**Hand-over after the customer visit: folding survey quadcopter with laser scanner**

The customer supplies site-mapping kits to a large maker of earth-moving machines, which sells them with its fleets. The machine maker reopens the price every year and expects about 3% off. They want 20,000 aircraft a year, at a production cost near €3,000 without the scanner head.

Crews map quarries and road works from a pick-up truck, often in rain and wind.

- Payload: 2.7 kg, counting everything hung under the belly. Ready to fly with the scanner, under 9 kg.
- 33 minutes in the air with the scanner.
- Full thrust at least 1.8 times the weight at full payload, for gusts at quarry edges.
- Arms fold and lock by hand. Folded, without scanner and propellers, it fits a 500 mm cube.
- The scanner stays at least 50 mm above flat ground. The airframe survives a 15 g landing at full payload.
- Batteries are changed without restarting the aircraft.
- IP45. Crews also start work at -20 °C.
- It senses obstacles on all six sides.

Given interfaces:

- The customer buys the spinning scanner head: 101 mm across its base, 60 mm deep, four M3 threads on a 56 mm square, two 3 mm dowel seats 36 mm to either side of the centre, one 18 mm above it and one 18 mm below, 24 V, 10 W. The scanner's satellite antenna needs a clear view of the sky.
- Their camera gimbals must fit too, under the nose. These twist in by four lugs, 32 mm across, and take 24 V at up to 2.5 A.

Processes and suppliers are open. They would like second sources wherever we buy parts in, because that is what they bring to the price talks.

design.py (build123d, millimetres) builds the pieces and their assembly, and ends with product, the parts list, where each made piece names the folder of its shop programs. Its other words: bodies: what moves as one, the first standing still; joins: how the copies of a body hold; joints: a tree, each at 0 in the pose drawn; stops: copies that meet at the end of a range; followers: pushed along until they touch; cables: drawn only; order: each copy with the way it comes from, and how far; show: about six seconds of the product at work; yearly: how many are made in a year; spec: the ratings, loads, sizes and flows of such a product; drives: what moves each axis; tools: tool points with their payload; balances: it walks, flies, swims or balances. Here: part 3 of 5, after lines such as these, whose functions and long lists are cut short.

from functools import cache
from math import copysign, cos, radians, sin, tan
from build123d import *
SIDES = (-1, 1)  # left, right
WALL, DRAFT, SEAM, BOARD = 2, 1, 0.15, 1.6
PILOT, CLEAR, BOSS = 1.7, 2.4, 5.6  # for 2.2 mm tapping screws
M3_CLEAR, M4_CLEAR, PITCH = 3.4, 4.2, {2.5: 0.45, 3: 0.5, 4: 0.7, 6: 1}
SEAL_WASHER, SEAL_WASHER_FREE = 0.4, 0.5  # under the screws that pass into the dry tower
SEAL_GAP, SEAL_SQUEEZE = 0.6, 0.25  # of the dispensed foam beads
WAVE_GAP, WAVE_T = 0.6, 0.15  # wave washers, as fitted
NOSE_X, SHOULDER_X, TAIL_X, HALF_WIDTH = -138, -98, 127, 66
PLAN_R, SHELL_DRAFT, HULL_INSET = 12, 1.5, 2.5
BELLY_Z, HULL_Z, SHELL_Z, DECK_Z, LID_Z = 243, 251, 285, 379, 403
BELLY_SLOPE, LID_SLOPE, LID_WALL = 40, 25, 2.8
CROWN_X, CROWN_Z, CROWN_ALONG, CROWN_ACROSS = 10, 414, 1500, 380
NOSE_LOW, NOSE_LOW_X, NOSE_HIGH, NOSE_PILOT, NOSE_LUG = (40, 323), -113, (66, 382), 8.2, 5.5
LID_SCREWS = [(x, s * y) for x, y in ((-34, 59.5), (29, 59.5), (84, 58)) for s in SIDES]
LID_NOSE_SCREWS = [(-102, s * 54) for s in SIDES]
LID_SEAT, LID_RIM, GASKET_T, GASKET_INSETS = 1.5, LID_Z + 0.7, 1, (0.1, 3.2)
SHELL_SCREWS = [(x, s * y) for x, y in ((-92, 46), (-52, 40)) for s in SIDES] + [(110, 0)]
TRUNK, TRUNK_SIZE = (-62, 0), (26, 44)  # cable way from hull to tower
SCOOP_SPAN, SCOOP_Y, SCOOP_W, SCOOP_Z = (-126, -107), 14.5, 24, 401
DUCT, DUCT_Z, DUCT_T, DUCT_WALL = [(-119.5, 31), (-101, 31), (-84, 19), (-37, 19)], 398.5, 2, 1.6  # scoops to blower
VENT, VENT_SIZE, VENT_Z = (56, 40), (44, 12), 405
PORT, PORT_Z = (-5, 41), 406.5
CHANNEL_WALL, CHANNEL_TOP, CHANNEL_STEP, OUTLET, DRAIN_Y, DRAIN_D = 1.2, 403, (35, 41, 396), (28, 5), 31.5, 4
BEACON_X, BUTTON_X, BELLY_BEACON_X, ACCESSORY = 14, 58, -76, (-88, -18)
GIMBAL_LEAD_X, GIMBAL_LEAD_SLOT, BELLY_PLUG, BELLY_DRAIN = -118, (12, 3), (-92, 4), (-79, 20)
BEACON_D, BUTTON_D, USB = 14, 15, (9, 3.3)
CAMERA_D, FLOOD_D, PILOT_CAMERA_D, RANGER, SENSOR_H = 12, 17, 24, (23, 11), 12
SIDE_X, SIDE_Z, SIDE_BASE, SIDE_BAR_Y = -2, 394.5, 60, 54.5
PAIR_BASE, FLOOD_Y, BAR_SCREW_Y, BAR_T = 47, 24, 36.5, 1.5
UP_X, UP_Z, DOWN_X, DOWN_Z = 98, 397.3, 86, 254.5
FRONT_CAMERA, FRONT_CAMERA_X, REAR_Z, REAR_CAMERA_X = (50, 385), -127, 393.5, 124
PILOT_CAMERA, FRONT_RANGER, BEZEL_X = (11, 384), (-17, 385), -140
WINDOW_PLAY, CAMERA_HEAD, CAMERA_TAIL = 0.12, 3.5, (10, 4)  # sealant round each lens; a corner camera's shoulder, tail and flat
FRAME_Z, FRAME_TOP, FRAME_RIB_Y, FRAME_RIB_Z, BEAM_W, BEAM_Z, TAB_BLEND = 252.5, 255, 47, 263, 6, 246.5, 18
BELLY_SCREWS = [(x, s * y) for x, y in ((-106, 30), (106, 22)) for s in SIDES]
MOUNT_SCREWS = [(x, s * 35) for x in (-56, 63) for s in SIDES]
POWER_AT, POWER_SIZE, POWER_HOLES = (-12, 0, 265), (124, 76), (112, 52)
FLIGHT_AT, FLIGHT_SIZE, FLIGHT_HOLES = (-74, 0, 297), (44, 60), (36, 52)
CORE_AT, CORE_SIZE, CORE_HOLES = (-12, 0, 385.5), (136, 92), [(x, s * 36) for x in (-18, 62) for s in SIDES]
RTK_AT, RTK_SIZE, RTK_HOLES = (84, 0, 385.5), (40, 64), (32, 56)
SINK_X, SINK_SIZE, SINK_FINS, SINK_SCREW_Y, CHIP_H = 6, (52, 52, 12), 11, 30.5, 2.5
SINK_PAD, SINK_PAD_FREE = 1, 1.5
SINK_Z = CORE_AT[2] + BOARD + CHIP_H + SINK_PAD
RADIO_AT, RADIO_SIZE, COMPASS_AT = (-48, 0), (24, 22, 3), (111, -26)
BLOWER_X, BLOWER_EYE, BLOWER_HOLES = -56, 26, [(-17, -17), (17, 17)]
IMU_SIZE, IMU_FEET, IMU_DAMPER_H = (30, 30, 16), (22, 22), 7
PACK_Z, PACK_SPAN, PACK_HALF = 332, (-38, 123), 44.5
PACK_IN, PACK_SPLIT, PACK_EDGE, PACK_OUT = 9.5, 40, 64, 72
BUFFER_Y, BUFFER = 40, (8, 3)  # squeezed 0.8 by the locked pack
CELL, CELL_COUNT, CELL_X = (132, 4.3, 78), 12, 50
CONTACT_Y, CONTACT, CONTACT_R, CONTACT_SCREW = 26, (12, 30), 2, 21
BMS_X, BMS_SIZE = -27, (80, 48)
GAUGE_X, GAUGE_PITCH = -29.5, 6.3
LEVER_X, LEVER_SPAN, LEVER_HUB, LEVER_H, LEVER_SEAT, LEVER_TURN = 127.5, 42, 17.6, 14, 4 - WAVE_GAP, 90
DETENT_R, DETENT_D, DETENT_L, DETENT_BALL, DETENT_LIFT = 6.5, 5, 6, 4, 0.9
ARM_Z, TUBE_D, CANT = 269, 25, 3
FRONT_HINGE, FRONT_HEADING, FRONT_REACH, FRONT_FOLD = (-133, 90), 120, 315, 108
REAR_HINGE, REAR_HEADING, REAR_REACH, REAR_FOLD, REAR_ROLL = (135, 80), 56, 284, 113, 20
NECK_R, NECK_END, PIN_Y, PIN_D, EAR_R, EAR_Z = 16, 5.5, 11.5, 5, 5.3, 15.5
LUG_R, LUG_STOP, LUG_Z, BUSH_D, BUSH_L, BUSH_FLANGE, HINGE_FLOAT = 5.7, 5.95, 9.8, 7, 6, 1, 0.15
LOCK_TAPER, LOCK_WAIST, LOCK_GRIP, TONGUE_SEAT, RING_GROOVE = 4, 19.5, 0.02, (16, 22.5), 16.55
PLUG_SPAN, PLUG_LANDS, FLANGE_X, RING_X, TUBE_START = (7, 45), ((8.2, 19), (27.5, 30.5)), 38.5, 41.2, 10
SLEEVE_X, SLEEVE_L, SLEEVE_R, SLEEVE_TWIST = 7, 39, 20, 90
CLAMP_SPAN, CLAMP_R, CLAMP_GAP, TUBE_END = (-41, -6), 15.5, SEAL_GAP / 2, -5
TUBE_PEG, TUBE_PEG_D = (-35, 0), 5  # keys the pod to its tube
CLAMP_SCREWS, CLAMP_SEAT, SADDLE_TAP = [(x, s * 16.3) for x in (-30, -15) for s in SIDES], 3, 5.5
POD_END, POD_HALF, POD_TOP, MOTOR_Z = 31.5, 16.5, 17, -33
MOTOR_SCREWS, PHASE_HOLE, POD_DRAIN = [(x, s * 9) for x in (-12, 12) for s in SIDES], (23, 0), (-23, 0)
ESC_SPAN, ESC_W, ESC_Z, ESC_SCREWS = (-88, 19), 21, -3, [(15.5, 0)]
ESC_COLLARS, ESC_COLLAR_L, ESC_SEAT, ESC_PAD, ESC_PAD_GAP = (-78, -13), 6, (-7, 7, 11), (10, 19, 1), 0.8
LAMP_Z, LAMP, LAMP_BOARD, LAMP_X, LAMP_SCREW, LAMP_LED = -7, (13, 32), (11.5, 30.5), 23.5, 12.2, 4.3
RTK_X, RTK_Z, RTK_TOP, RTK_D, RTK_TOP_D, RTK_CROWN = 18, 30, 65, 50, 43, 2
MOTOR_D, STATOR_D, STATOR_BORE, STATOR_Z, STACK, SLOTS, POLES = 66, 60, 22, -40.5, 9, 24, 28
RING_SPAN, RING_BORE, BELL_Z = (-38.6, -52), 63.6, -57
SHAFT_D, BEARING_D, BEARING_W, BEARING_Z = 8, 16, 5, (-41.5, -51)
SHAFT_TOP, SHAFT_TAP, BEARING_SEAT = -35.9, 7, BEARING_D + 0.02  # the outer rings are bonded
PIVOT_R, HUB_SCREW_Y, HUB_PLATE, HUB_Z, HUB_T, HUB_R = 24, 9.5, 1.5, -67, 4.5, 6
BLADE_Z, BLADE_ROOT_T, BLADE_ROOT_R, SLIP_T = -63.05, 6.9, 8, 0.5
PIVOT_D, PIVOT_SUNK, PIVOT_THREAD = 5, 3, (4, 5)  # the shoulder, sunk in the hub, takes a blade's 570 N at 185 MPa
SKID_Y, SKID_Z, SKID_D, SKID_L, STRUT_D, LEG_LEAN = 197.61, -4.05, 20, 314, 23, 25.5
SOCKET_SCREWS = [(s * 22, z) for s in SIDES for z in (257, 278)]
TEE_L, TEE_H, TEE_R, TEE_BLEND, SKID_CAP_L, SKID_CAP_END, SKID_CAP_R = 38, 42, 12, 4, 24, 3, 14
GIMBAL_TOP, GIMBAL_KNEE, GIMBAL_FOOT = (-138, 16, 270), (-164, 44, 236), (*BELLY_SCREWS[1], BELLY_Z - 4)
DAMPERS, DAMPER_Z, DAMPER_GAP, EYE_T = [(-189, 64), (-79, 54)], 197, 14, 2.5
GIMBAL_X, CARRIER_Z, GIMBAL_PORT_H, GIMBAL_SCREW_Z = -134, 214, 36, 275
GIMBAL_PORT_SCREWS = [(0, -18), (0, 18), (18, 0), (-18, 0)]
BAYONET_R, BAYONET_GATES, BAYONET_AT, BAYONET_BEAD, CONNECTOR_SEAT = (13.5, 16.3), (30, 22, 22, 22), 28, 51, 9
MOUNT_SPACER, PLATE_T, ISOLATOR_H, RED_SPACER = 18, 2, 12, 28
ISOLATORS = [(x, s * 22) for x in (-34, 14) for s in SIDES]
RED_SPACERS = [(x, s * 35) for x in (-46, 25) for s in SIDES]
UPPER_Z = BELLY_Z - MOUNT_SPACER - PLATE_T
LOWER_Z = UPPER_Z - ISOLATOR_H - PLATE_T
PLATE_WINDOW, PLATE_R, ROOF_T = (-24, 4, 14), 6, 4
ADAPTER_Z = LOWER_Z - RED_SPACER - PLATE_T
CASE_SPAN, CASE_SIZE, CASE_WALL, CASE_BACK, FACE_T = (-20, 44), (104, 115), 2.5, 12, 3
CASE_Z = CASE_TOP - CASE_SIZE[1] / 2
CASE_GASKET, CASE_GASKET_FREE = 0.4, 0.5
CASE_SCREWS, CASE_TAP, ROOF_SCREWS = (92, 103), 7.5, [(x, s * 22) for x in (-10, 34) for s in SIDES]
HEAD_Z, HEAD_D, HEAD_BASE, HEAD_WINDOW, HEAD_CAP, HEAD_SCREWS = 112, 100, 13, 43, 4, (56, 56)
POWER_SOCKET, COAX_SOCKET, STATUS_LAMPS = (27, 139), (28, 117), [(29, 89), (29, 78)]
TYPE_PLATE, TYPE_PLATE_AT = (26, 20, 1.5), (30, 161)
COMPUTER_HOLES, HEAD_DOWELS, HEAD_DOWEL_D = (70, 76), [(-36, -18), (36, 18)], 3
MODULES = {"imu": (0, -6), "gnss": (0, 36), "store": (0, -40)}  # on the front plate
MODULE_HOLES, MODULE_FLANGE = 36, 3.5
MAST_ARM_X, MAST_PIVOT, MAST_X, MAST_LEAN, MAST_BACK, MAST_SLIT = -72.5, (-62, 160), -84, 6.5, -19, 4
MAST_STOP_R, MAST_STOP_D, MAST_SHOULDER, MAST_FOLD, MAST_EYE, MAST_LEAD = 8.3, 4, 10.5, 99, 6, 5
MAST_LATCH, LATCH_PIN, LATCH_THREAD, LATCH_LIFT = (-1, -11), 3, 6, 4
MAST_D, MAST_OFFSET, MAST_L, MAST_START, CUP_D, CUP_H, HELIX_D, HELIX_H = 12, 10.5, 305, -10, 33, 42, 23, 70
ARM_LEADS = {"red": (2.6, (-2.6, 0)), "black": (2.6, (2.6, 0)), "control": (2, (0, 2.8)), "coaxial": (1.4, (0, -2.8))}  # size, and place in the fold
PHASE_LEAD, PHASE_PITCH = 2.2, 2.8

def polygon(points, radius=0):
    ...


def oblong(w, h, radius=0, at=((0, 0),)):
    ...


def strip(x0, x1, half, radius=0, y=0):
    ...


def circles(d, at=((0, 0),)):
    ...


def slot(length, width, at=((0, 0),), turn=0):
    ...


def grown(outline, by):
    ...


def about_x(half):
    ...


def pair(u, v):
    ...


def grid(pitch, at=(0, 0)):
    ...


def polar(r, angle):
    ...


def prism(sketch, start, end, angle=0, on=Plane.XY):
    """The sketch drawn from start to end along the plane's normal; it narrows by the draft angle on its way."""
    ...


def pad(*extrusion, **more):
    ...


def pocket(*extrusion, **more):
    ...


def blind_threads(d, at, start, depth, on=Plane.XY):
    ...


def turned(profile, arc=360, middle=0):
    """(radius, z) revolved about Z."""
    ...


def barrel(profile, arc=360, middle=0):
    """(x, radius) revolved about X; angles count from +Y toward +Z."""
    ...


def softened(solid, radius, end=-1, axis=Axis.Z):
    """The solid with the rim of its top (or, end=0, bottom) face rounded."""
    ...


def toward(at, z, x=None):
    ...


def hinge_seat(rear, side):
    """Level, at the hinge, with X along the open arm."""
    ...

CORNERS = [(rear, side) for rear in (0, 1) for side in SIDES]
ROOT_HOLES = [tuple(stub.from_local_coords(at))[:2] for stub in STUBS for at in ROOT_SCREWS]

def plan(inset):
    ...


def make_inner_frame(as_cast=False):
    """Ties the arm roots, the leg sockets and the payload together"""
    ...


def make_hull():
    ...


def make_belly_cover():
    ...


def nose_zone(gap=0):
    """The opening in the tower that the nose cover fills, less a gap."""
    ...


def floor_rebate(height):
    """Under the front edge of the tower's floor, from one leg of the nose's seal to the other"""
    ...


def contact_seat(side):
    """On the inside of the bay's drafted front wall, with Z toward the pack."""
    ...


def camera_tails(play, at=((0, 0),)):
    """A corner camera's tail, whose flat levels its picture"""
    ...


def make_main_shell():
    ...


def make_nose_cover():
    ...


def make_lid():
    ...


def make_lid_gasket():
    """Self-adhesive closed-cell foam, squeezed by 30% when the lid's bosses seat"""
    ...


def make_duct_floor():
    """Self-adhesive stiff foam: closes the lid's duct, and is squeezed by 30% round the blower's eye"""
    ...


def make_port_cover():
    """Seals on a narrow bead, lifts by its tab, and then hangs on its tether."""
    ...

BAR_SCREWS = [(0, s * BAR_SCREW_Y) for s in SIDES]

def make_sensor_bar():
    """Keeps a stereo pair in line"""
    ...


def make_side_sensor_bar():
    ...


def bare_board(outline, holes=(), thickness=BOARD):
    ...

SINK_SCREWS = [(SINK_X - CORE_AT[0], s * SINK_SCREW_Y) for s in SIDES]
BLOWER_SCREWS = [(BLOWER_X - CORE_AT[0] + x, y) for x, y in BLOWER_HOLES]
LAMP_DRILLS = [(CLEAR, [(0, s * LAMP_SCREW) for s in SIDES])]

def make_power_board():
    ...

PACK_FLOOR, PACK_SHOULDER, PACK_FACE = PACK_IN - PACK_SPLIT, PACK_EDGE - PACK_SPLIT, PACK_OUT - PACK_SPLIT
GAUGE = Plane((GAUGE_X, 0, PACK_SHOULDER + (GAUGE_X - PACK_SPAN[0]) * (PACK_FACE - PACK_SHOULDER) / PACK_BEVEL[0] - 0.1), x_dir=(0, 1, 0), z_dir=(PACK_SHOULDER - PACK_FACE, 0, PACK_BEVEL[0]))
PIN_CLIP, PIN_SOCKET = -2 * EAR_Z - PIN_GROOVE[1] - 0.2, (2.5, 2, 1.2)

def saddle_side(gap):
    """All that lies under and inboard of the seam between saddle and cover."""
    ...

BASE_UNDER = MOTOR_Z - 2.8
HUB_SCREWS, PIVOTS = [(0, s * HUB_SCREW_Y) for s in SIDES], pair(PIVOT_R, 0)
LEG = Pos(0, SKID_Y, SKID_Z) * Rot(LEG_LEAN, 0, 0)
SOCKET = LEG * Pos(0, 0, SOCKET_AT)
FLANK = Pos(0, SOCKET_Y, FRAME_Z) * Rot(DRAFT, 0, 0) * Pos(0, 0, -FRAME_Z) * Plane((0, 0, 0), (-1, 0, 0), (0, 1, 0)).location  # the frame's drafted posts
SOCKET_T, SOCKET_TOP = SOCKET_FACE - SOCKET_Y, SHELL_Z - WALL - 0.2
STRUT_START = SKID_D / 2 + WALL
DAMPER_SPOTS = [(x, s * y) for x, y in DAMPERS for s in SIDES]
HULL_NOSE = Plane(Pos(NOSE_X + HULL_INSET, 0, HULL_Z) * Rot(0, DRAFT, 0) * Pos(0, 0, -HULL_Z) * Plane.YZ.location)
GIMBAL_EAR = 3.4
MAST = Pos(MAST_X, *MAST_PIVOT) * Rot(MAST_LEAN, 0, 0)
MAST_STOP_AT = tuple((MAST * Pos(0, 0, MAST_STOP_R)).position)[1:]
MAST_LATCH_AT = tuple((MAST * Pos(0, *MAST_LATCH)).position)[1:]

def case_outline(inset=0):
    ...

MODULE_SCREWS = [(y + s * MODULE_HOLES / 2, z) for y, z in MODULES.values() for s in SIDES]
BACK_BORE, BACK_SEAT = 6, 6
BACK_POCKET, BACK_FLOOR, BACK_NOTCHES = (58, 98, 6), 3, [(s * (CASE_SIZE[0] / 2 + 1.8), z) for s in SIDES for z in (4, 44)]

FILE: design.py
def make_scanner_back():
    """Z points aft from the housing's end. Its lands cool the computer."""
    with BuildPart() as back:
        pad(polygon(case_outline()), 0, CASE_BACK)
        pocket(oblong(*BACK_POCKET), 0, CASE_BACK - BACK_FLOOR)
        pocket(circles(BACK_BORE, BACK_NOTCHES), 0, CASE_BACK)
        pocket(circles(M3_CLEAR, grid(CASE_SCREWS)), 0, CASE_BACK)
        pocket(circles(BACK_BORE, grid(CASE_SCREWS)), CASE_BACK, BACK_SEAT)
        blind_threads(3, grid(COMPUTER_HOLES), 0, CASE_TAP)
    return back.part


MAST_CHEEK = MAST_ARM_X - ROOF_T - MAST_X


def mast_foot_section():
    """The stop pin runs round the eye, from the socket's side to the toe."""
    side, toe = -MAST_STOP_D / 2, polar(MAST_STOP_R, 90 - MAST_FOLD)[1] - MAST_STOP_D / 2
    with BuildSketch() as section:
        add(polygon([(MAST_BACK, MAST_START - MAST_EYE), (side, MAST_START - MAST_EYE), (MAST_SHOULDER, toe - 5), (MAST_SHOULDER, toe), (MAST_EYE, toe),
                     (MAST_EYE, MAST_EYE), (side, MAST_EYE), (side, MAST_SHOULDER), (MAST_BACK, MAST_SHOULDER)]))
        fillet(section.vertices().sort_by_distance((MAST_EYE, MAST_EYE))[0], MAST_EYE)
    return section.sketch


def make_mast_foot():
    """Its origin is on the pivot, Z along the mast."""
    socket, bore = [(0, -MAST_OFFSET)], MAST_D / 2 + 0.05
    with BuildPart() as foot:
        pad(mast_foot_section(), -MAST_CHEEK, MAST_CHEEK, on=Plane.YZ)
        add(Pos(socket[0]) * turned([(0, MAST_SHOULDER), (bore, MAST_SHOULDER), (bore, MAST_START), (0, MAST_START - bore / tan(radians(59)))]), mode=Mode.SUBTRACT)
        pocket(slot(MAST_SLIT - 2 * MAST_START, MAST_SLIT, [(0, MAST_START)], 90), -MAST_BACK, -MAST_BACK - MAST_SLIT, on=Plane.XZ)
        pocket(circles(MAST_LEAD, socket), MAST_START, MAST_START - MAST_EYE)
        pocket(circles(M4_CLEAR), -MAST_CHEEK, MAST_CHEEK, on=Plane.YZ)
        pocket(circles(LATCH_PIN + 0.1, [MAST_LATCH]), -MAST_CHEEK, MAST_CHEEK, on=Plane.YZ)
    return foot.part


CUP_SOCKET, CUP_RIBS = 11, 8
CUP_DRAIN_D, CUP_DRAINS = 3, [polar(11, 180 / CUP_RIBS + 90 * k) for k in range(4)]  # between the ribs


def make_antenna_cup():
    r, socket, seat = CUP_D / 2, MAST_D / 2 + 0.05, HELIX_D / 2 + 0.05
    with BuildPart() as cup:
        add(turned([(socket + 0.1, 0), (r - 1.4, 0), (r - 0.4, 1), (r, CUP_H), (r - 2.4, CUP_H), (r - 2.8, WALL), (socket + 2.2, WALL),
                    (socket + 2, CUP_SOCKET + WALL), (3, CUP_SOCKET + WALL), (3, CUP_SOCKET), (socket, CUP_SOCKET)]))
        with PolarLocations(0, CUP_RIBS):
            add(prism(strip(seat - 0.1, r - 1, 1.2), WALL, CUP_H - 1, 0.55))  # centres the antenna
        pocket(circles(CUP_DRAIN_D, CUP_DRAINS), 0, WALL)
    return cup.part


# ---------------------------------------------------------------- bought parts

def tube(outside, bore, length, start=0):
    return turned([(bore / 2, start), (outside / 2, start), (outside / 2, start + length), (bore / 2, start + length)])


def hexagon(flats):
    return polygon([polar(flats / 2 / cos(radians(30)), 60 * k) for k in range(6)])


def hexagon_socket(flats, top, depth):
    pocket(hexagon(flats), top, top - depth)


def shank(d, length):
    return [(d / 2, 0), (d / 2, 0.3 - length), (d / 2 - 0.3, -length), (0, -length)]


def make_button_screw(d, length):
    r, k = {2.5: (2.35, 1.4), 3: (2.85, 1.65)}[d]
    with BuildPart() as screw:
        add(turned([(0, k), (0.45 * r, k), (0.85 * r, 0.5 * k), (r, 0.2), (r, 0), *shank(d, length)]))
        hexagon_socket(d - 1, k, 1)
    return screw.part


def make_cap_screw(d, length):
    r, flats = {2.5: (2.25, 2), 3: (2.75, 2.5), 4: (3.5, 3)}[d]
    with BuildPart() as screw:
        add(turned([(0, d), (r - 0.25, d), (r, d - 0.25), (r, 0), *shank(d, length)]))
        hexagon_socket(flats, d, d / 2)
    return screw.part


def make_tapping_screw(d, length):
    r, k = 0.95 * d, 0.83 * d
    with BuildPart() as screw:
        add(turned([(0, k), (0.65 * r, k), (r, 0.58 * k), (r, 0), (d / 2, 0), (d / 2, 0.8 * d - length), (0.1 * d, -length), (0, -length)]))
        for recess in (oblong(d, 0.5), oblong(0.5, d)):
            pocket(recess, k, k / 2)
    return screw.part


def make_shoulder_screw(d, shoulder, thread):
    """The shoulder's end lies on z = 0, the thread points down."""
    r = d / 2 + 1.5
    with BuildPart() as screw:
        add(turned([(0, shoulder + 2.4), (r - 0.3, shoulder + 2.4), (r, shoulder + 2.1), (r, shoulder), (d / 2 - 0.01, shoulder), (d / 2 - 0.01, 0), *shank(*thread)]))
        hexagon_socket(d / 2, shoulder + 2.4, 1.5)
    return screw.part


def make_detent_case():
    r, bore = DETENT_D / 2 - 0.025, DETENT_BALL / 2 + 0.03
    return turned([(0, -DETENT_L), (r - 0.3, -DETENT_L), (r, 0.5 - DETENT_L), (r, -1), (r + 0.3, -1), (r + 0.3, -0.1), (bore, -0.1), (bore, 0.6 - DETENT_L), (0, 0.6 - DETENT_L)])


def make_detent_ball():
    with BuildPart() as ball:
        Sphere(DETENT_BALL / 2)
    return ball.part


def make_latch_case():
    with BuildPart() as case:
        pad(circles(LATCH_THREAD), 0.2 - ROOF_T, 0)
        pad(hexagon(8), 0, 6)
        pocket(circles(LATCH_PIN + 0.04), -ROOF_T, 6)
    return case.part


def make_latch_pin():
    r, tip = LATCH_PIN / 2 - 0.02, 0.5 - ROOF_T - LATCH_LIFT
    return turned([(0, tip), (r - 0.4, tip), (r, tip + 0.4), (r, 6), (3, 6), (3, 9), (5, 11), (5, 13), (0, 13)])


def make_lock_nut():
    with BuildPart() as nut:
        pad(hexagon(7), 0, 3.2)
        pad(circles(6.6), 3.2, 5, 15)
        pocket(circles(4), 0, 5)
    return nut.part


def make_e_clip(groove, outside, thickness):
    with BuildPart() as clip:
        add(tube(outside, groove, thickness))
        pocket(polygon(about_x([(0, 0.42 * groove), (outside, 0.5 * groove)])), 0, thickness)
    return clip.part


def make_wave_washer(outside, bore, thickness=WAVE_T):
    """At its free height: its crests stand 0.2 proud of both faces of the gap that it fills."""
    low, high = -0.2, WAVE_GAP + 0.2 - thickness
    wave = [(k * outside / 12, (high + low + (high - low) * cos(radians(60 * k))) / 2) for k in range(-7, 8)]
    with BuildPart() as washer:
        pad(polygon(wave + [(x, z + thickness) for x, z in reversed(wave)]), -outside, outside, on=Plane.XZ)
        add(tube(outside, bore, 3, -1), mode=Mode.INTERSECT)
    return washer.part


def make_nose_seal():
    """Dispensed on the nose cover's rim, from the lid's gasket down, across and up again"""
    with BuildPart() as bead:
        pad(plan(0.1), LID_Z, SHELL_Z, SHELL_DRAFT)
        pocket(plan(WALL - 0.1), LID_Z, SHELL_Z, SHELL_DRAFT)
        add(nose_zone(), mode=Mode.INTERSECT)
        add(nose_zone(SEAL_GAP + SEAL_SQUEEZE) & prism(plan(-1), SHELL_Z + SEAL_GAP + SEAL_SQUEEZE, LID_Z), mode=Mode.SUBTRACT)
    return bead.part


def make_floor_seal():
    return floor_rebate(SEAL_GAP + SEAL_SQUEEZE) & prism(plan(0.1), LID_Z, SHELL_Z, SHELL_DRAFT)


def make_pod_seal():
    """Dispensed on the pod cover's rim, from the tube round the speed controller and back"""
    with BuildPart() as bead:
        pad(strip(TUBE_END - 3, POD_END - 0.1, POD_HALF - 0.1, 5.9), MOTOR_Z, CLAMP_SEAT, 1.4)
        pocket(strip(CLAMP_SPAN[0], POD_END - WALL, POD_HALF - WALL, 4), MOTOR_Z, CLAMP_SEAT, 1.4)
        pad(oblong(3, 2.8, 0, [(TUBE_END - 1, s * (TUBE_D / 2 + 1.4)) for s in SIDES]), -1, 1)
        add(saddle_side(-CLAMP_GAP), mode=Mode.SUBTRACT)
        add(prism(circles(4 * POD_END), MOTOR_Z + SEAL_GAP + SEAL_SQUEEZE, POD_TOP) - saddle_side(CLAMP_GAP + SEAL_SQUEEZE), mode=Mode.SUBTRACT)
    return bead.part


def make_trunk_gland():
    """Split foam that closes round the leads between hull and tower"""
    with BuildPart() as gland:
        pad(oblong(TRUNK_SIZE[0] + 1.6, TRUNK_SIZE[1] + 1.6, 5.8), -WALL, WALL)
        pocket(oblong(0.4, TRUNK_SIZE[1] - 4, 0, [(6, 0)]), -WALL, WALL)
    return gland.part


def make_arm_tube(reach):
    with BuildPart() as arm:
        pad(circles(TUBE_D), TUBE_START - reach, TUBE_END, on=Plane.YZ)
        pocket(circles(TUBE_D - 2), TUBE_START - reach, TUBE_END, on=Plane.YZ)
        pocket(circles(TUBE_PEG_D + 0.1, [TUBE_PEG]), 0, -TUBE_D)
    return arm.part


def make_arm_grommet():
    """Seals the arm and grips its leads."""
    with BuildPart() as grommet:
        add(barrel([(PLUG_SPAN[0], 0), (PLUG_SPAN[0], 6.85), (TUBE_START, 8.3), (TUBE_START, 10.5), (TUBE_START + 2, 10.5), (TUBE_START + 2, 0)]))
        for d, at in ARM_LEADS.values():
            pocket(circles(d, [at]), *PLUG_SPAN, on=Plane.YZ)
    return grommet.part


def make_phase_grommet():
    with BuildPart() as grommet:
        pad(slot(10.5, 5.5, turn=90), 0, BASE_UNDER - MOTOR_Z - WALL)
        pad(slot(12, 7, turn=90), 0, 1)
        pocket(circles(PHASE_LEAD, [(0, n * PHASE_PITCH) for n in (-1, 0, 1)]), 1, -6)
    return grommet.part


def make_belly_grommet():
    with BuildPart() as grommet:
        pad(grown(slot(*GIMBAL_LEAD_SLOT, turn=90), 0.2), 0, WALL)
        pad(grown(slot(*GIMBAL_LEAD_SLOT, turn=90), 1.2), WALL, WALL + 1)
        pocket(oblong(0.4, 9), 0, WALL + 1)
    return grommet.part


def make_mast_grommet():
    r = MAST_LEAD / 2 + 0.2
    return turned([(1.3, -1.5), (r + 1, -1.5), (r + 1, 0), (r, 0), (r, MAST_EYE + 1), (1.3, MAST_EYE + 1)])


def bearing_ring(seat, race):
    r, middle = race / 2, BEARING_W / 2
    return turned([(seat / 2, 0), (r, 0), (r, middle - 0.9), (r - 0.5, middle - 0.4), (r - 0.5, middle + 0.4), (r, middle + 0.9), (r, BEARING_W), (seat / 2, BEARING_W)])


def make_o_ring():
    with BuildPart() as ring:
        Torus(RING_GROOVE + 0.75, 0.75)
    return ring.part


def make_stator_core():
    with BuildPart() as core:
        with BuildSketch(Plane.XY.offset(STATOR_Z)):
            Circle(STATOR_D / 2)
            Circle(STATOR_D / 2 - 1.2, mode=Mode.SUBTRACT)
            with PolarLocations(STATOR_D / 2, SLOTS, 180 / SLOTS):
                Rectangle(4, 1.8, mode=Mode.SUBTRACT)
            with PolarLocations(24, SLOTS):
                Rectangle(10.5, 2.6)
            Circle(20)
            with PolarLocations(15.2, 8):
                Circle(2.6, mode=Mode.SUBTRACT)
            Circle(STATOR_BORE / 2, mode=Mode.SUBTRACT)
        extrude(amount=-STACK)
    return core.part


def make_stator_winding():
    with BuildPart() as coil:
        pad(oblong(5, STACK + 4.4, 2, [(0, STATOR_Z - STACK / 2)]), 20.5, 28.3, on=Plane.YZ)
        pocket(oblong(2.6, STACK, 0, [(0, STATOR_Z - STACK / 2)]), 20, 29, on=Plane.YZ)
    with BuildPart() as winding:
        with PolarLocations(0, SLOTS):
            add(coil.part)
        add(tube(47, 42, 1.2, STATOR_Z + 1.5))
    return winding.part


def make_magnet_ring():
    with BuildPart() as ring:
        add(tube(MOTOR_D, RING_BORE, RING_SPAN[0] - RING_SPAN[1], RING_SPAN[1]))
        add(tube(MOTOR_D + 1, MOTOR_D - 0.6, 0.8, RING_SPAN[1] + 3), mode=Mode.SUBTRACT)
        with BuildSketch(Plane.XY.offset(STATOR_Z + 0.5)):
            with PolarLocations(STATOR_D / 2 + 1.2, POLES):
                Rectangle(1.6, 5.4)
        extrude(amount=-STACK - 1)
    return ring.part


def lens_barrel(d, start, top):
    r = d / 2 - 0.05
    return turned([(0, start), (r, start), (r, top - 0.4), (r - 0.4, top), (0.8 * r, top), (0.55 * r, top - 1.5), (0.45 * r, top - 1.5), (0.25 * r, top - 0.9), (0, top - 0.7)])


def make_stereo_camera():
    with BuildPart() as camera:
        pad(oblong(13, 13, 1), 0, 6.5)
        add(lens_barrel(CAMERA_D, 6.5, SENSOR_H))
    return camera.part


def make_corner_camera():
    with BuildPart() as camera:
        add(lens_barrel(CAMERA_D + 0.15, -CAMERA_HEAD, 0))
        pad(camera_tails(0), -15, -CAMERA_HEAD)
    return camera.part


def make_pilot_camera():
    with BuildPart() as camera:
        pad(oblong(25, 25, 2), -20, -5)
        add(lens_barrel(PILOT_CAMERA_D, -5, 0))
    return camera.part


def make_ranger():
    with BuildPart() as ranger:
        pad(oblong(RANGER[0] + 2, 13, 1), 0, 6.5)
        pad(slot(RANGER[0] - 0.1, RANGER[1] - 0.1), 6.5, SENSOR_H)
        pocket(circles(9.6, pair(5.8, 0)), SENSOR_H, SENSOR_H - 1.5)
    return ranger.part

def make_floodlamp():
    r = FLOOD_D / 2 - 0.05
    return turned([(0, 0), (r + 0.6, 0), (r + 0.6, 6.5), (r, 6.5), (r, 12.5), (r - 2.5, 13.6), (r - 5.5, 14.1), (0, 14.2)])


def make_beacon():
    with BuildPart() as beacon:
        pad(circles(18), -3, 0)
        add(softened(prism(circles(BEACON_D - 0.1), 0, 11.5), 6.5))
    return beacon.part


def make_power_button():
    return turned([(0, -5), (9, -5), (9, 0), (BUTTON_D / 2, 0), (BUTTON_D / 2, 3.4), (6, 3.6), (5.8, 3.1), (5.5, 3.6), (0, 3.6)])


def make_usb_socket():
    """USB-C receptacle; its mouth is at z = 0."""
    with BuildPart() as socket:
        pad(slot(USB[0] - 0.06, USB[1] - 0.06), 0, -WALL)
        pad(oblong(13, 6, 1), -WALL, -7.5)
        pocket(slot(8.4, 2.6), 0, -6.2)
    return socket.part


def make_usb_plug():
    with BuildPart() as plug:
        pad(slot(8.44, 2.64), 0, -6)  # over its retaining springs
        pad(oblong(12, 7, 3), 0, 16)
    return plug.part


def slab(length, width, height, radius=0, holes=()):
    return bare_board(oblong(length, width, radius), holes, height)


def make_blower():
    with BuildPart() as blower:
        pad(oblong(40, 40, 3), 0, 10)
        pocket(circles(BLOWER_EYE), 10, 1.5)
        pocket(strip(0, 20, OUTLET[0] / 2), CHIP_H + SINK_PAD, CHIP_H + SINK_PAD + OUTLET[1])
        pad(circles(12), 1.5, 8)
        with PolarLocations(9, 11):
            add(prism(oblong(7, 0.8), 1.5, 8))
        pocket(circles(2.5, BLOWER_HOLES), 0, 10)
    return blower.part


def make_rtk_receiver():
    with BuildPart() as receiver:
        add(slab(*RTK_SIZE, BOARD, 2, [(CLEAR, grid(RTK_HOLES))]))
        pad(oblong(30, 42, 1), BOARD, 5.5)
    return receiver.part


def make_cell_stack():
    length, thickness, width = CELL
    with BuildPart() as stack:
        pad(oblong(width, thickness, 1.5, [(0, (k + 0.5) * thickness) for k in range(CELL_COUNT)]), -length / 2, length / 2, on=Plane.YZ)
        pad(oblong(16, (CELL_COUNT - 2) * thickness, 1, pair(18, CELL_COUNT * thickness / 2)), -length / 2, -length / 2 - 3, on=Plane.YZ)
    return stack.part


def make_contact_block():
    with BuildPart() as block:
        pad(oblong(16, 2 * CONTACT_SCREW + 8, 2), 0, -6)
        pad(oblong(*CONTACT, CONTACT_R), 0, 3.2)
        pad(oblong(6, 1, 0, [(0, 5 * k) for k in range(-2, 3)]), 3.2, 10.5)
        pocket(circles(2.5, [(0, s * CONTACT_SCREW) for s in SIDES]), 0, -6)
    return block.part


def make_pack_socket():
    """Stands on the battery board and fills the window in the pack's front."""
    depth = BMS_X - PACK_SPAN[0] - 0.3
    with BuildPart() as socket:
        pad(oblong(CONTACT[1] - 0.1, CONTACT[0] - 0.1, 2), 0, depth)
        pocket(oblong(1.6, 7, 0, [(5 * k, 0) for k in range(-2, 3)]), depth, 2)
    return socket.part


def make_charge_gauge():
    with BuildPart() as gauge:
        add(prism(oblong(9.9, 45.9, 2, [(GAUGE_X, 0)]), 0, 40) & prism(oblong(60, 30), -1.8, -0.2, on=GAUGE))
        pad(oblong(9, 7, 1.5, [(-14, 0)]), -0.2, 0.4, on=GAUGE)
        pocket(oblong(1.5, 4, 0, [(k * GAUGE_PITCH - 1, 0) for k in range(4)]), -0.2, -0.6, on=GAUGE)
    return gauge.part


def make_gimbal_damper():
    top = DAMPER_GAP + EYE_T
    with BuildPart() as damper:
        with BuildSketch(Plane.XZ):
            with BuildLine():
                Polyline((4.5, DAMPER_GAP), (3, DAMPER_GAP), (3, top), (4.5, top), (4, top + 1.5), (1.6, top + 2.5), (1.8, top + 10), (0, top + 10),
                         (0, -EYE_T - 2), (3.5, -EYE_T - 2), (4.5, -EYE_T), (3, -EYE_T), (3, 0), (4.5, 0))
                ThreePointArc((4.5, 0), (7.8, DAMPER_GAP / 2), (4.5, DAMPER_GAP))
            make_face()
        revolve(axis=Axis.Z)
    return damper.part


def make_gimbal_connector():
    """Its notched flange sits on the port's ribs."""
    top = CONNECTOR_SEAT + WALL
    with BuildPart() as connector:
        add(turned([(0, 2), (8, 2), (8, 1), (11, 1), (11, CONNECTOR_SEAT), (16.8, CONNECTOR_SEAT), (16.8, top), (0, top)]))
        with PolarLocations(0, len(GIMBAL_PORT_SCREWS)):
            add(prism(strip(15.4, 18, 2.45), CONNECTOR_SEAT, top), mode=Mode.SUBTRACT)
    return connector.part


def make_isolator():
    h = ISOLATOR_H
    return turned([(0, 5), (1.5, 5), (1.5, 0), (7, 0), (7, 2), (5.5, h / 2), (7, h - 2), (7, h), (1.5, h), (1.5, h - 5), (0, h - 5)])


def make_scanner_base():
    """The head's fixed part, with the spindle of its motor. Z points forward."""
    with BuildPart() as base:
        add(turned([(0, 0), (HEAD_D / 2 + 0.5, 0), (HEAD_D / 2 + 0.5, HEAD_BASE), (5, HEAD_BASE), (5, HEAD_BASE + HEAD_WINDOW), (HEAD_D / 2, HEAD_BASE + HEAD_WINDOW),
                    (HEAD_D / 2, HEAD_BASE + HEAD_WINDOW + 1.5), (HEAD_D / 2 - 4, HEAD_BASE + HEAD_WINDOW + HEAD_CAP), (0, HEAD_BASE + HEAD_WINDOW + HEAD_CAP)]))
        pocket(circles(3, grid(HEAD_SCREWS)), 0, 7)
        pocket(circles(HEAD_DOWEL_D + 0.02, HEAD_DOWELS[:1]), 0, 6)
        pocket(slot(HEAD_DOWEL_D + 1, HEAD_DOWEL_D + 0.02, HEAD_DOWELS[1:], Vector(HEAD_DOWELS[1]).get_angle(Vector(1, 0))), 0, 6)  # one dowel places the head, the other clocks it
    return base.part


def make_scanner_rotor():
    with BuildPart() as rotor:
        add(tube(HEAD_D - 12, 10.1, HEAD_WINDOW - 0.4, HEAD_BASE + 0.2))
        pocket(strip(34, 50, 40), HEAD_BASE + 5, HEAD_BASE + HEAD_WINDOW - 5)
        pad(circles(22, pair(12, HEAD_BASE + HEAD_WINDOW / 2)), 34, 37, 20, Plane.YZ)
    return rotor.part


def scanner_module(width, height):
    with BuildPart() as module:
        add(slab(MODULE_HOLES + 8, width, MODULE_FLANGE, 2, [(2.8, pair(MODULE_HOLES / 2, 0))]))
        pad(oblong(MODULE_HOLES - 7, width, 1), MODULE_FLANGE, height)
    return module.part


def make_scanner_computer():
    with BuildPart() as computer:
        add(slab(COMPUTER_HOLES[0] + 8, COMPUTER_HOLES[1] + 8, 3, 3, [(M3_CLEAR, grid(COMPUTER_HOLES))]))
        pad(oblong(56, 66, 2), 3, 16)
    return computer.part


def panel_socket(d, flange, reach, bore):
    """Z points outward from the housing's face."""
    return turned([(0, -8), (d / 2, -8), (d / 2, 0), (flange / 2, 0), (flange / 2, 1.5), (d / 2, 2), (d / 2, reach), (bore / 2, reach), (bore / 2, -5), (0, -5)])


def elbow_plug(d, stem, rise, tail):
    """Its sprung stem grips in the socket along -Z, and its cable leaves along +X."""
    with BuildPart() as plug:
        add(turned([(0, -6), (stem / 2, -6), (stem / 2, 0), (d / 2, 0), (d / 2, 0.45 * rise), (d / 2 - 0.7, 0.5 * rise), (d / 2, 0.55 * rise), (d / 2, rise + d / 2 - 1), (d / 2 - 1, rise + d / 2), (0, rise + d / 2)]))
        add(Pos(0, 0, rise) * barrel([(0, 0), (0, 0.4 * d), (0.7 * tail, 0.4 * d), (tail, 0.28 * d), (tail, 0)]))
    return plug.part


def make_status_lamp():
    return turned([(0, -6), (2.3, -6), (2.47, -2.5), (2.47, 0), (3, 0), (2.5, 0.8), (0, 1.2)])


def make_helix_antenna():
    with BuildPart() as antenna:
        add(softened(prism(circles(HELIX_D), 0, HELIX_H), 2))
    return antenna.part


def make_blade_antenna():
    with BuildPart() as antenna:
        pad(oblong(4.9, 11.9, 1), -WALL, 0)
        pad(oblong(8, 14, 1), 0, 2)
        pad(oblong(1, 11), 2, 64)
    return antenna.part


def make_rtk_antenna():
    return turned([(0, 0), (21, 0), (21, 1.6), (16, 1.6), (16, 28), (0, 28)])


# ---------------------------------------------------------------- where the copies lie
# Arms count front left, front right, rear left, rear right; legs and packs left, right.

ROTOR_ANGLES, ROTOR_HANDS = (130, 55, 25, 60), (-1, 1, 1, -1)
BLADE_ANGLES = (-23, -33, 0, 0, 0, 27, -1, 0)
OVER, QUARTER = Rot(180, 0, 0), Rot(0, 0, 90)
AFT, FORE = Plane.YZ.location, Plane.YZ.location * Rot(0, 180, 0)
FLIPPED = [(side > 0) != rear for rear, side in CORNERS]
REACHES = [REAR_REACH if rear else FRONT_REACH for rear, _ in CORNERS]
HINGES = [hinge_seat(rear, side) * Rot(180 - rear * REAR_ROLL if flip else rear * REAR_ROLL, 0, 0) for (rear, side), flip in zip(CORNERS, FLIPPED)]
PINS = [hinge * Pos(0, PIN_Y, 0) * Rot(0, 180 * flip, 0) for hinge, flip in zip(HINGES, FLIPPED)]
PODS = [hinge_seat(*corner) * Pos(reach, 0, 0) * Rot(CANT if flip else -CANT, 0, 0) for corner, reach, flip in zip(CORNERS, REACHES, FLIPPED)]
ROTORS = [pod * Rot(0, 0, angle - side * (REAR_HEADING if rear else FRONT_HEADING)) for pod, angle, (rear, side) in zip(PODS, ROTOR_ANGLES, CORNERS)]
BLADE_PIVOTS = [rotor * Rot(0, 0, turn) * Pos(PIVOT_R, 0, 0) for rotor in ROTORS for turn in (0, 180)]
BLADES = [pivot * Pos(0, 0, BLADE_Z) * Rot(0, 0, angle) for pivot, angle in zip(BLADE_PIVOTS, BLADE_ANGLES)]
LAMPS = [pod * Pos(LAMP_X, 0, LAMP_Z) * AFT for pod in PODS]
FLANKS = [Rot(0, 0, 180), Location()]
OUTWARD = [toward((0, 0, 0), (0, s, 0), (1, 0, 0)) for s in SIDES]
PACKS = [Pos(0, s * PACK_SPLIT, PACK_Z) * out for s, out in zip(SIDES, OUTWARD)]
SIDE_BARS = [Pos(SIDE_X, s * SIDE_BAR_Y, SIDE_Z) * out for s, out in zip(SIDES, OUTWARD)]
BARS = [Pos(UP_X, 0, UP_Z), Pos(DOWN_X, 0, DOWN_Z) * OVER]
LEVER, CORE = Pos(LEVER_X, 0, PACK_Z) * AFT, Pos(CORE_AT)
CASE_FRONT, CASE_REAR = (Pos(x, 0, CASE_Z) * AFT for x in CASE_SPAN)
HEAD = Pos(CASE_SPAN[0] - FACE_T, 0, HEAD_Z) * FORE
PANEL = Pos(0, -CASE_SIZE[0] / 2, 0) * OUTWARD[0]
MAST_TOP = MAST * Pos(0, -MAST_OFFSET, MAST_START + MAST_L)
HEATER_T, IMU_Z = 0.4, FLIGHT_AT[2] + BOARD + IMU_DAMPER_H
CELL_Z = PACK_FLOOR + WALL + HEATER_T
CELL_TOP = CELL_Z + CELL_COUNT * CELL[1]
HOME = [Location()]
STAND = Pos(0, 0, SKID_CAP_R - SKID_Z)  # from the body's datum to flat ground at z = 0


def spots(frames, points=((0, 0),), z=0, turn=Location()):
    return [frame * Pos(x, y, z) * turn for frame in frames for x, y in points]


AT = {
    "Inner frame": HOME, "Hull": HOME, "Belly cover": HOME, "Main shell": HOME, "Nose cover": HOME, "Lid": HOME,
    "Port cover": [Pos(PORT[0], s * PORT[1], PORT_Z) * turn for s, turn in zip(SIDES, FLANKS)],
    "Upper root screw": spots(HOME, ROOT_HOLES, SHELL_Z),
    "Lower root screw": spots(HOME, ROOT_HOLES, FRAME_Z, OVER),
    "Belly screw": spots(HOME, BELLY_SCREWS[2:], BELLY_Z, OVER),
    "Shell screw": spots(HOME, SHELL_SCREWS, SHELL_Z + WALL + SEAL_WASHER), "Shell screw seal": spots(HOME, SHELL_SCREWS, SHELL_Z + WALL),
    "Nose screw": spots([FORE], pair(*NOSE_LOW), WALL + SEAL_WASHER - NOSE_LOW_X) + spots([FORE], pair(*NOSE_HIGH), WALL - SHOULDER_X),
    "Nose screw seal": spots([FORE], pair(*NOSE_LOW), WALL - NOSE_LOW_X),
    "Lid screw": spots(HOME, LID_SCREWS + LID_NOSE_SCREWS, LID_Z + LID_SEAT + SEAL_WASHER),
    "Lid screw seal": spots(HOME, LID_SCREWS + LID_NOSE_SCREWS, LID_Z + LID_SEAT),
    "Vent mesh": spots(HOME, [(VENT[0], s * VENT[1]) for s in SIDES], VENT_Z, OVER),
    "Intake mesh": spots(HOME, [(SCOOP_SPAN[1] - 4, 0)], SCOOP_Z, OVER),
    "Beacon": [Pos(BEACON_X, 0, CROWN_Z - LID_WALL - 0.15), Pos(BELLY_BEACON_X, 0, BELLY_Z + WALL) * OVER],
    "Power button": [Pos(BUTTON_X, 0, CROWN_Z - LID_WALL - 1.15)],
    "Lid gasket": [Pos(0, 0, LID_Z)], "Duct floor": [Pos(0, 0, DUCT_Z - DUCT_T)], "Nose seal": HOME, "Floor seal": HOME, "Trunk gland": [Pos(*TRUNK, SHELL_Z)],
    "Belly grommet": [Pos(GIMBAL_LEAD_X, 0, BELLY_Z)],
    "Belly connector": [Pos(*BELLY_PLUG, BELLY_Z + WALL)],
    "USB socket": spots(HOME, [(PORT[0], s * PORT[1]) for s in SIDES], PORT_Z + 0.2) + spots(HOME, [ACCESSORY], BELLY_Z, OVER),
    "Sensor bar": spots(BARS, z=-BAR_T),
    "Sensor bar screw": spots(BARS, BAR_SCREWS, -BAR_T, OVER),
    "Side sensor bar": [Pos(0, 0, DECK_Z + WALL + 10 - SIDE_Z) * bar * Pos(0, 0, -BAR_T) for bar in SIDE_BARS],
    "Stereo camera": spots(BARS, [(0, s * PAIR_BASE) for s in SIDES]) + spots(SIDE_BARS, pair(SIDE_BASE, 0)),
    "Corner camera": spots([FORE], pair(*FRONT_CAMERA), -FRONT_CAMERA_X - 1.5) + spots([AFT], pair(PAIR_BASE, REAR_Z), REAR_CAMERA_X - 0.5),
    "Ranger": spots(BARS, turn=QUARTER) + SIDE_BARS + [Pos(BEZEL_X + SENSOR_H + 0.3, *FRONT_RANGER) * FORE * QUARTER, Pos(TAIL_X - SENSOR_H - 0.3, 0, REAR_Z) * AFT],
    "Floodlamp": spots(BARS, [(0, s * FLOOD_Y) for s in SIDES]),
    "Pilot camera": [Pos(BEZEL_X, *PILOT_CAMERA) * FORE],
    "Power board": [Pos(POWER_AT)],
    "Power board screw": spots([Pos(POWER_AT)], grid(POWER_HOLES), BOARD),
    "Flight board": [Pos(FLIGHT_AT)],
    "Flight board screw": spots([Pos(FLIGHT_AT)], grid(FLIGHT_HOLES), BOARD),
    "Inertial module damper": spots([Pos(FLIGHT_AT)], grid(IMU_FEET), BOARD),
    "Inertial module": [Pos(FLIGHT_AT[0], 0, IMU_Z)],
    "Core board": [CORE],
    "Core board screw": spots([CORE], CORE_HOLES, BOARD),
    "Vision processor": [Pos(SINK_X, 0, CORE_AT[2] + BOARD)],
    "Radio module": spots([CORE], [RADIO_AT], 0, OVER),
    "Thermal pad": [Pos(SINK_X, 0, CORE_AT[2] + BOARD + CHIP_H)],
    "Heat sink": [Pos(SINK_X, 0, SINK_Z)],
    "Air channel": HOME,
    "Channel roof": [Pos(0, 0, CHANNEL_TOP)],
    "Heat sink spacer": spots([CORE], SINK_SCREWS, BOARD),
    "Cooling screw": spots([CORE], SINK_SCREWS, SINK_Z + 4 - CORE_AT[2]) + spots([CORE], BLOWER_SCREWS, 0, OVER),
    "Blower": [Pos(BLOWER_X, 0, CORE_AT[2] + BOARD)],
    "RTK receiver": [Pos(RTK_AT)],
    "RTK receiver screw": spots([Pos(RTK_AT)], grid(RTK_HOLES), BOARD),
    "Compass": [Pos(*COMPASS_AT, DECK_Z + WALL)],
    "Contact block": [contact_seat(s) for s in SIDES],
    "Contact block screw": spots([contact_seat(s) for s in SIDES], [(0, s * CONTACT_SCREW) for s in SIDES], WALL),
    "Contact seal": spots([contact_seat(s) for s in SIDES], z=WALL),
    "Pack buffer": [contact_seat(s) * Pos(s * (BUFFER_Y - CONTACT_Y), 0, WALL) for s in SIDES],
    "Lever insert": [LEVER], "Battery lever": [LEVER], "Lever spring washer": spots([LEVER], z=LEVER_SEAT), "Lever screw": [LEVER],
    "Lever detent": spots([LEVER], [(0, -DETENT_R)]),
    "Lever detent ball": spots([LEVER], [(0, -DETENT_R)], DETENT_LIFT - DETENT_BALL / 2),
    "Battery case": PACKS, "Battery cover": PACKS, "Charge gauge": PACKS,
    "Heater film": spots(PACKS, [(CELL_X, 0)], CELL_Z - HEATER_T),
    "Cell stack": spots(PACKS, [(CELL_X, 0)], CELL_Z),
    "Cell pad": spots(PACKS, [(CELL_X, 0)], CELL_TOP),
    "Battery board": spots(PACKS, [(BMS_X + BOARD, 0)], PACK_FLOOR + WALL + BMS_SIZE[1] / 2, FORE),
    "Pack socket": spots(PACKS, [(BMS_X, 0)], CONTACT_Y - PACK_SPLIT, FORE),
    "Front arm root": HINGES[:2], "Left rear arm root": HINGES[2:3], "Right rear arm root": HINGES[3:],
    "Hinge plug": HINGES, "Stop ring": HINGES, "Arm grommet": [hinge_seat(*corner) for corner in CORNERS],
    "Hinge bush": [pin * turn * Pos(0, 0, LUG_Z) for pin in PINS for turn in (Location(), OVER)],
    "Hinge pin": spots(PINS, z=EAR_Z),
    "Hinge clip": spots(PINS, z=EAR_Z + PIN_CLIP + 0.02, turn=Rot(0, 0, -90)),
    "Sleeve O-ring": spots(HINGES, [(RING_X, 0)], turn=AFT),
    "Lock sleeve": spots(HINGES, [(SLEEVE_X, 0)], turn=AFT),
    "Front arm tube": PODS[:2], "Rear arm tube": PODS[2:],
    "Pod saddle": PODS, "Pod cover": PODS, "Pod seal": PODS, "Phase grommet": spots(PODS, [PHASE_HOLE], MOTOR_Z + WALL),
    "Clamp screw": spots(PODS, CLAMP_SCREWS, CLAMP_SEAT),
    "Speed controller": spots(PODS, z=ESC_Z),
    "Speed controller screw": spots(PODS, ESC_SCREWS, ESC_Z + BOARD),
    "Bridge pad": spots(PODS, [(TUBE_END + 0.7 + ESC_PAD[0] / 2, 0)], ESC_Z - ESC_PAD_GAP),
    "Board collar": spots(PODS, [(x, 0) for x in ESC_COLLARS], turn=AFT),
    "Lamp lens": LAMPS, "Lamp board": spots(LAMPS, z=-BOARD),
    "Lamp screw": spots(LAMPS, LAMP_DRILLS[0][1], -BOARD, OVER),
    "Antenna cover": PODS[:2], "Blade antenna": spots(PODS[:2], [(RTK_X, 0)], POD_TOP),
    "RTK pillar": PODS[2:], "RTK cap": spots(PODS[2:], [(RTK_X, 0)]), "RTK antenna": spots(PODS[2:], [(RTK_X, 0)], RTK_Z),
    "Motor base": PODS, "Stator core": PODS, "Stator winding": PODS,
    "Motor screw": spots(PODS, MOTOR_SCREWS, MOTOR_Z + WALL),
    "Bearing outer ring": [pod * Pos(0, 0, z) for pod in PODS for z in BEARING_Z],
    "Bearing inner ring": [pod * Pos(0, 0, z) for pod in PODS for z in BEARING_Z],
    "Bearing spacer": spots(PODS, z=BEARING_Z[1] + BEARING_W),
    "Magnet ring": ROTORS, "Motor bell": ROTORS, "Motor shaft": ROTORS,
    "Preload washer": spots(ROTORS, z=BEARING_Z[0] + BEARING_W),
    "Shaft washer": spots(ROTORS, z=SHAFT_TOP),
    "Shaft screw": spots(ROTORS, z=SHAFT_TOP + 0.8),
    "Hub plate": spots(ROTORS, z=BELL_Z - HUB_PLATE), "Propeller hub": ROTORS,
    "Hub screw": spots(ROTORS, HUB_SCREWS, HUB_Z - 1.5, OVER),
    "Clockwise blade": BLADES[:2] + BLADES[6:], "Anticlockwise blade": BLADES[2:6],
    "Lower blade washer": spots(BLADE_PIVOTS, z=HUB_Z),
    "Upper blade washer": spots(BLADE_PIVOTS, z=BLADE_Z + BLADE_ROOT_T / 2),
    "Blade spring washer": spots(BLADE_PIVOTS, z=BLADE_Z + BLADE_ROOT_T / 2 + SLIP_T),
    "Blade screw": spots(BLADE_PIVOTS, z=HUB_Z - PIVOT_SUNK),
    "Leg socket": spots(FLANKS, turn=SOCKET), "Leg ferrule": spots(FLANKS, turn=SOCKET), "Leg collar": spots(FLANKS, turn=SOCKET),
    "Socket screw": spots(spots(FLANKS, turn=FLANK), SOCKET_SCREWS, SOCKET_T),
    "Strut": spots(FLANKS, turn=LEG * Pos(0, 0, STRUT_START)),
    "Skid tee": spots(FLANKS, turn=LEG),
    "Skid": spots(FLANKS, turn=LEG * AFT * Pos(0, 0, -SKID_L / 2)),
    "Skid cap": [flank * LEG * end * Pos(0, 0, -SKID_L / 2 - SKID_CAP_END) for flank in FLANKS for end in (AFT, FORE)],
    "Gimbal bracket": HOME, "Gimbal carrier": HOME,
    "Bracket foot screw": spots(HOME, BELLY_SCREWS[:2], GIMBAL_FOOT[2], OVER),
    "Bracket ear screw": spots([HULL_NOSE.location], pair(GIMBAL_TOP[1], GIMBAL_SCREW_Z), -GIMBAL_EAR, OVER),
    "Gimbal damper": spots(HOME, DAMPER_SPOTS, DAMPER_Z),
    "Gimbal port": [Pos(GIMBAL_X, 0, CARRIER_Z)],
    "Gimbal connector": [Pos(GIMBAL_X, 0, CARRIER_Z - GIMBAL_PORT_H)],
    "Gimbal port screw": spots([Pos(GIMBAL_X, 0, CARRIER_Z)], GIMBAL_PORT_SCREWS, 3),
    "Mount spacer": spots(HOME, MOUNT_SCREWS, UPPER_Z + PLATE_T),
    "Mount screw": spots(HOME, MOUNT_SCREWS, UPPER_Z, OVER),
    "Upper mount plate": spots(HOME, z=UPPER_Z), "Lower mount plate": spots(HOME, z=LOWER_Z),
    "Isolator": spots(HOME, ISOLATORS, LOWER_Z + PLATE_T),
    "Upper isolator screw": spots(HOME, ISOLATORS, UPPER_Z + PLATE_T),
    "Lower isolator screw": spots(HOME, ISOLATORS, LOWER_Z, OVER),
    "Red spacer": spots(HOME, RED_SPACERS, LOWER_Z - RED_SPACER),
    "Upper spacer screw": spots(HOME, RED_SPACERS, LOWER_Z + PLATE_T),
    "Lower spacer screw": spots(HOME, RED_SPACERS, ADAPTER_Z, OVER),
    "Adapter plate": spots(HOME, z=ADAPTER_Z),
    "Scanner roof": HOME, "Roof screw": spots(HOME, ROOF_SCREWS, ADAPTER_Z + PLATE_T),
    "Scanner housing": spots(HOME, z=CASE_Z),
    "Scanner gasket": [CASE_FRONT, CASE_REAR * Pos(0, 0, -CASE_GASKET_FREE)],
    "Scanner front plate": spots([CASE_FRONT], z=-FACE_T),
    "Front plate screw": spots([CASE_FRONT], grid(CASE_SCREWS), -FACE_T, OVER),
    "Scanner back": [CASE_REAR], "Back screw": spots([CASE_REAR], grid(CASE_SCREWS), BACK_SEAT),
    "Scanner head": [HEAD], "Scanner window": [HEAD], "Scanner rotor": [HEAD * Rot(0, 0, -90)],
    "Head screw": spots([HEAD], grid(HEAD_SCREWS), -FACE_T, OVER),
    "Head dowel": spots([HEAD], HEAD_DOWELS, -FACE_T),
    "Scanner inertial unit": spots([CASE_FRONT], [MODULES["imu"]]),
    "Scanner receiver": spots([CASE_FRONT], [MODULES["gnss"]]),
    "Scanner storage": spots([CASE_FRONT], [MODULES["store"]]),
    "Module screw": spots([CASE_FRONT], MODULE_SCREWS, MODULE_FLANGE),
    "Scanner computer": [CASE_REAR * OVER],
    "Computer screw": spots([CASE_REAR * OVER], grid(COMPUTER_HOLES), 3),
    "Power socket": spots([PANEL], [POWER_SOCKET]), "Power plug": spots([PANEL], [POWER_SOCKET], 3, Rot(0, 0, 180)),
    "Antenna socket": spots([PANEL], [COAX_SOCKET]), "Antenna plug": spots([PANEL], [COAX_SOCKET], 5, Rot(0, 0, 225)),
    "Type plate": spots([PANEL], [TYPE_PLATE_AT]), "Status lamp": spots([PANEL], STATUS_LAMPS),
    "Accessory plug": spots(HOME, [ACCESSORY], BELLY_Z, OVER),
    "Mast foot": [MAST], "Mast grommet": spots([MAST], [(0, -MAST_OFFSET)], MAST_START - MAST_EYE),
    "Mast stop pin": [Pos(MAST_ARM_X, *MAST_STOP_AT) * FORE],
    "Mast latch": [Pos(MAST_ARM_X, *MAST_LATCH_AT) * AFT],
    "Mast latch pin": [Pos(MAST_ARM_X, *MAST_LATCH_AT) * AFT],
    "Mast spring washer": [MAST * FORE * Pos(0, 0, MAST_CHEEK)],
    "Mast bolt": [MAST * FORE * Pos(0, 0, MAST_CHEEK + 0.5)],
    "Mast nut": [Pos(MAST_ARM_X, *MAST_PIVOT) * AFT],
    "Mast": [MAST * Pos(0, -MAST_OFFSET, MAST_START)],
    "Antenna cup": spots([MAST_TOP], z=-CUP_SOCKET), "Helix antenna": spots([MAST_TOP], z=WALL),
}


def placed(name, piece):
    return [STAND * at * piece for at in AT[name]]


if __name__ == "__main__":
    assembly = Compound(children=[
        *placed("Inner frame", make_inner_frame()),  # Inner frame
        *placed("Hull", make_hull()),  # Hull
        *placed("Belly cover", make_belly_cover()),  # Belly cover
        *placed("Main shell", make_main_shell()),  # Main shell
        *placed("Nose cover", make_nose_cover()),  # Nose cover
        *placed("Lid", make_lid()),  # Lid
        *placed("Lid gasket", make_lid_gasket()),  # Lid gasket
        *placed("Port cover", make_port_cover()),  # Port cover
        *placed("Duct floor", make_duct_floor()),  # Duct floor
        *placed("Nose seal", make_nose_seal()),  # Nose seal
        *placed("Floor seal", make_floor_seal()),  # Floor seal
        *placed("Trunk gland", make_trunk_gland()),  # Trunk gland
        *placed("Belly grommet", make_belly_grommet()),  # Belly grommet
        *placed("Belly connector", slab(8, 24, 6, 1)),  # Belly connector
        *placed("Upper root screw", make_button_screw(3, 6)),  # Upper root screw
        *placed("Lower root screw", make_button_screw(3, 8)),  # Lower root screw
        *placed("Belly screw", make_button_screw(3, 8)),  # Belly screw
        *placed("Shell screw", make_tapping_screw(2.9, 9.5)),  # Shell screw
        *placed("Nose screw", make_tapping_screw(2.2, 9.5)),  # Nose screw
        *placed("Lid screw", make_tapping_screw(2.2, 6.5)),  # Lid screw
        *placed("Shell screw seal", tube(6, 2.9, SEAL_WASHER_FREE)),  # Shell screw seal
        *placed("Nose screw seal", tube(4.5, 2.2, SEAL_WASHER_FREE)),  # Nose screw seal
        *placed("Lid screw seal", tube(4.5, 2.2, SEAL_WASHER_FREE)),  # Lid screw seal
        *placed("Vent mesh", slab(48, 16, 0.4, 3)),  # Vent mesh
        *placed("Intake mesh", slab(11, 56, 0.4, 2)),  # Intake mesh
        *placed("Beacon", make_beacon()),  # Beacon
        *placed("Power button", make_power_button()),  # Power button
        *placed("USB socket", make_usb_socket()),  # USB socket
        *placed("Sensor bar", make_sensor_bar()),  # Sensor bar
        *placed("Sensor bar screw", make_tapping_screw(2.2, 6.5)),  # Sensor bar screw
        *placed("Side sensor bar", make_side_sensor_bar()),  # Side sensor bar
        *placed("Stereo camera", make_stereo_camera()),  # Stereo camera
        *placed("Corner camera", make_corner_camera()),  # Corner camera
        *placed("Ranger", make_ranger()),  # Ranger
        *placed("Floodlamp", make_floodlamp()),  # Floodlamp
        *placed("Pilot camera", make_pilot_camera()),  # Pilot camera
        *placed("Power board", make_power_board()),  # Power board
        *placed("Power board screw", make_button_screw(3, 8)),  # Power board screw
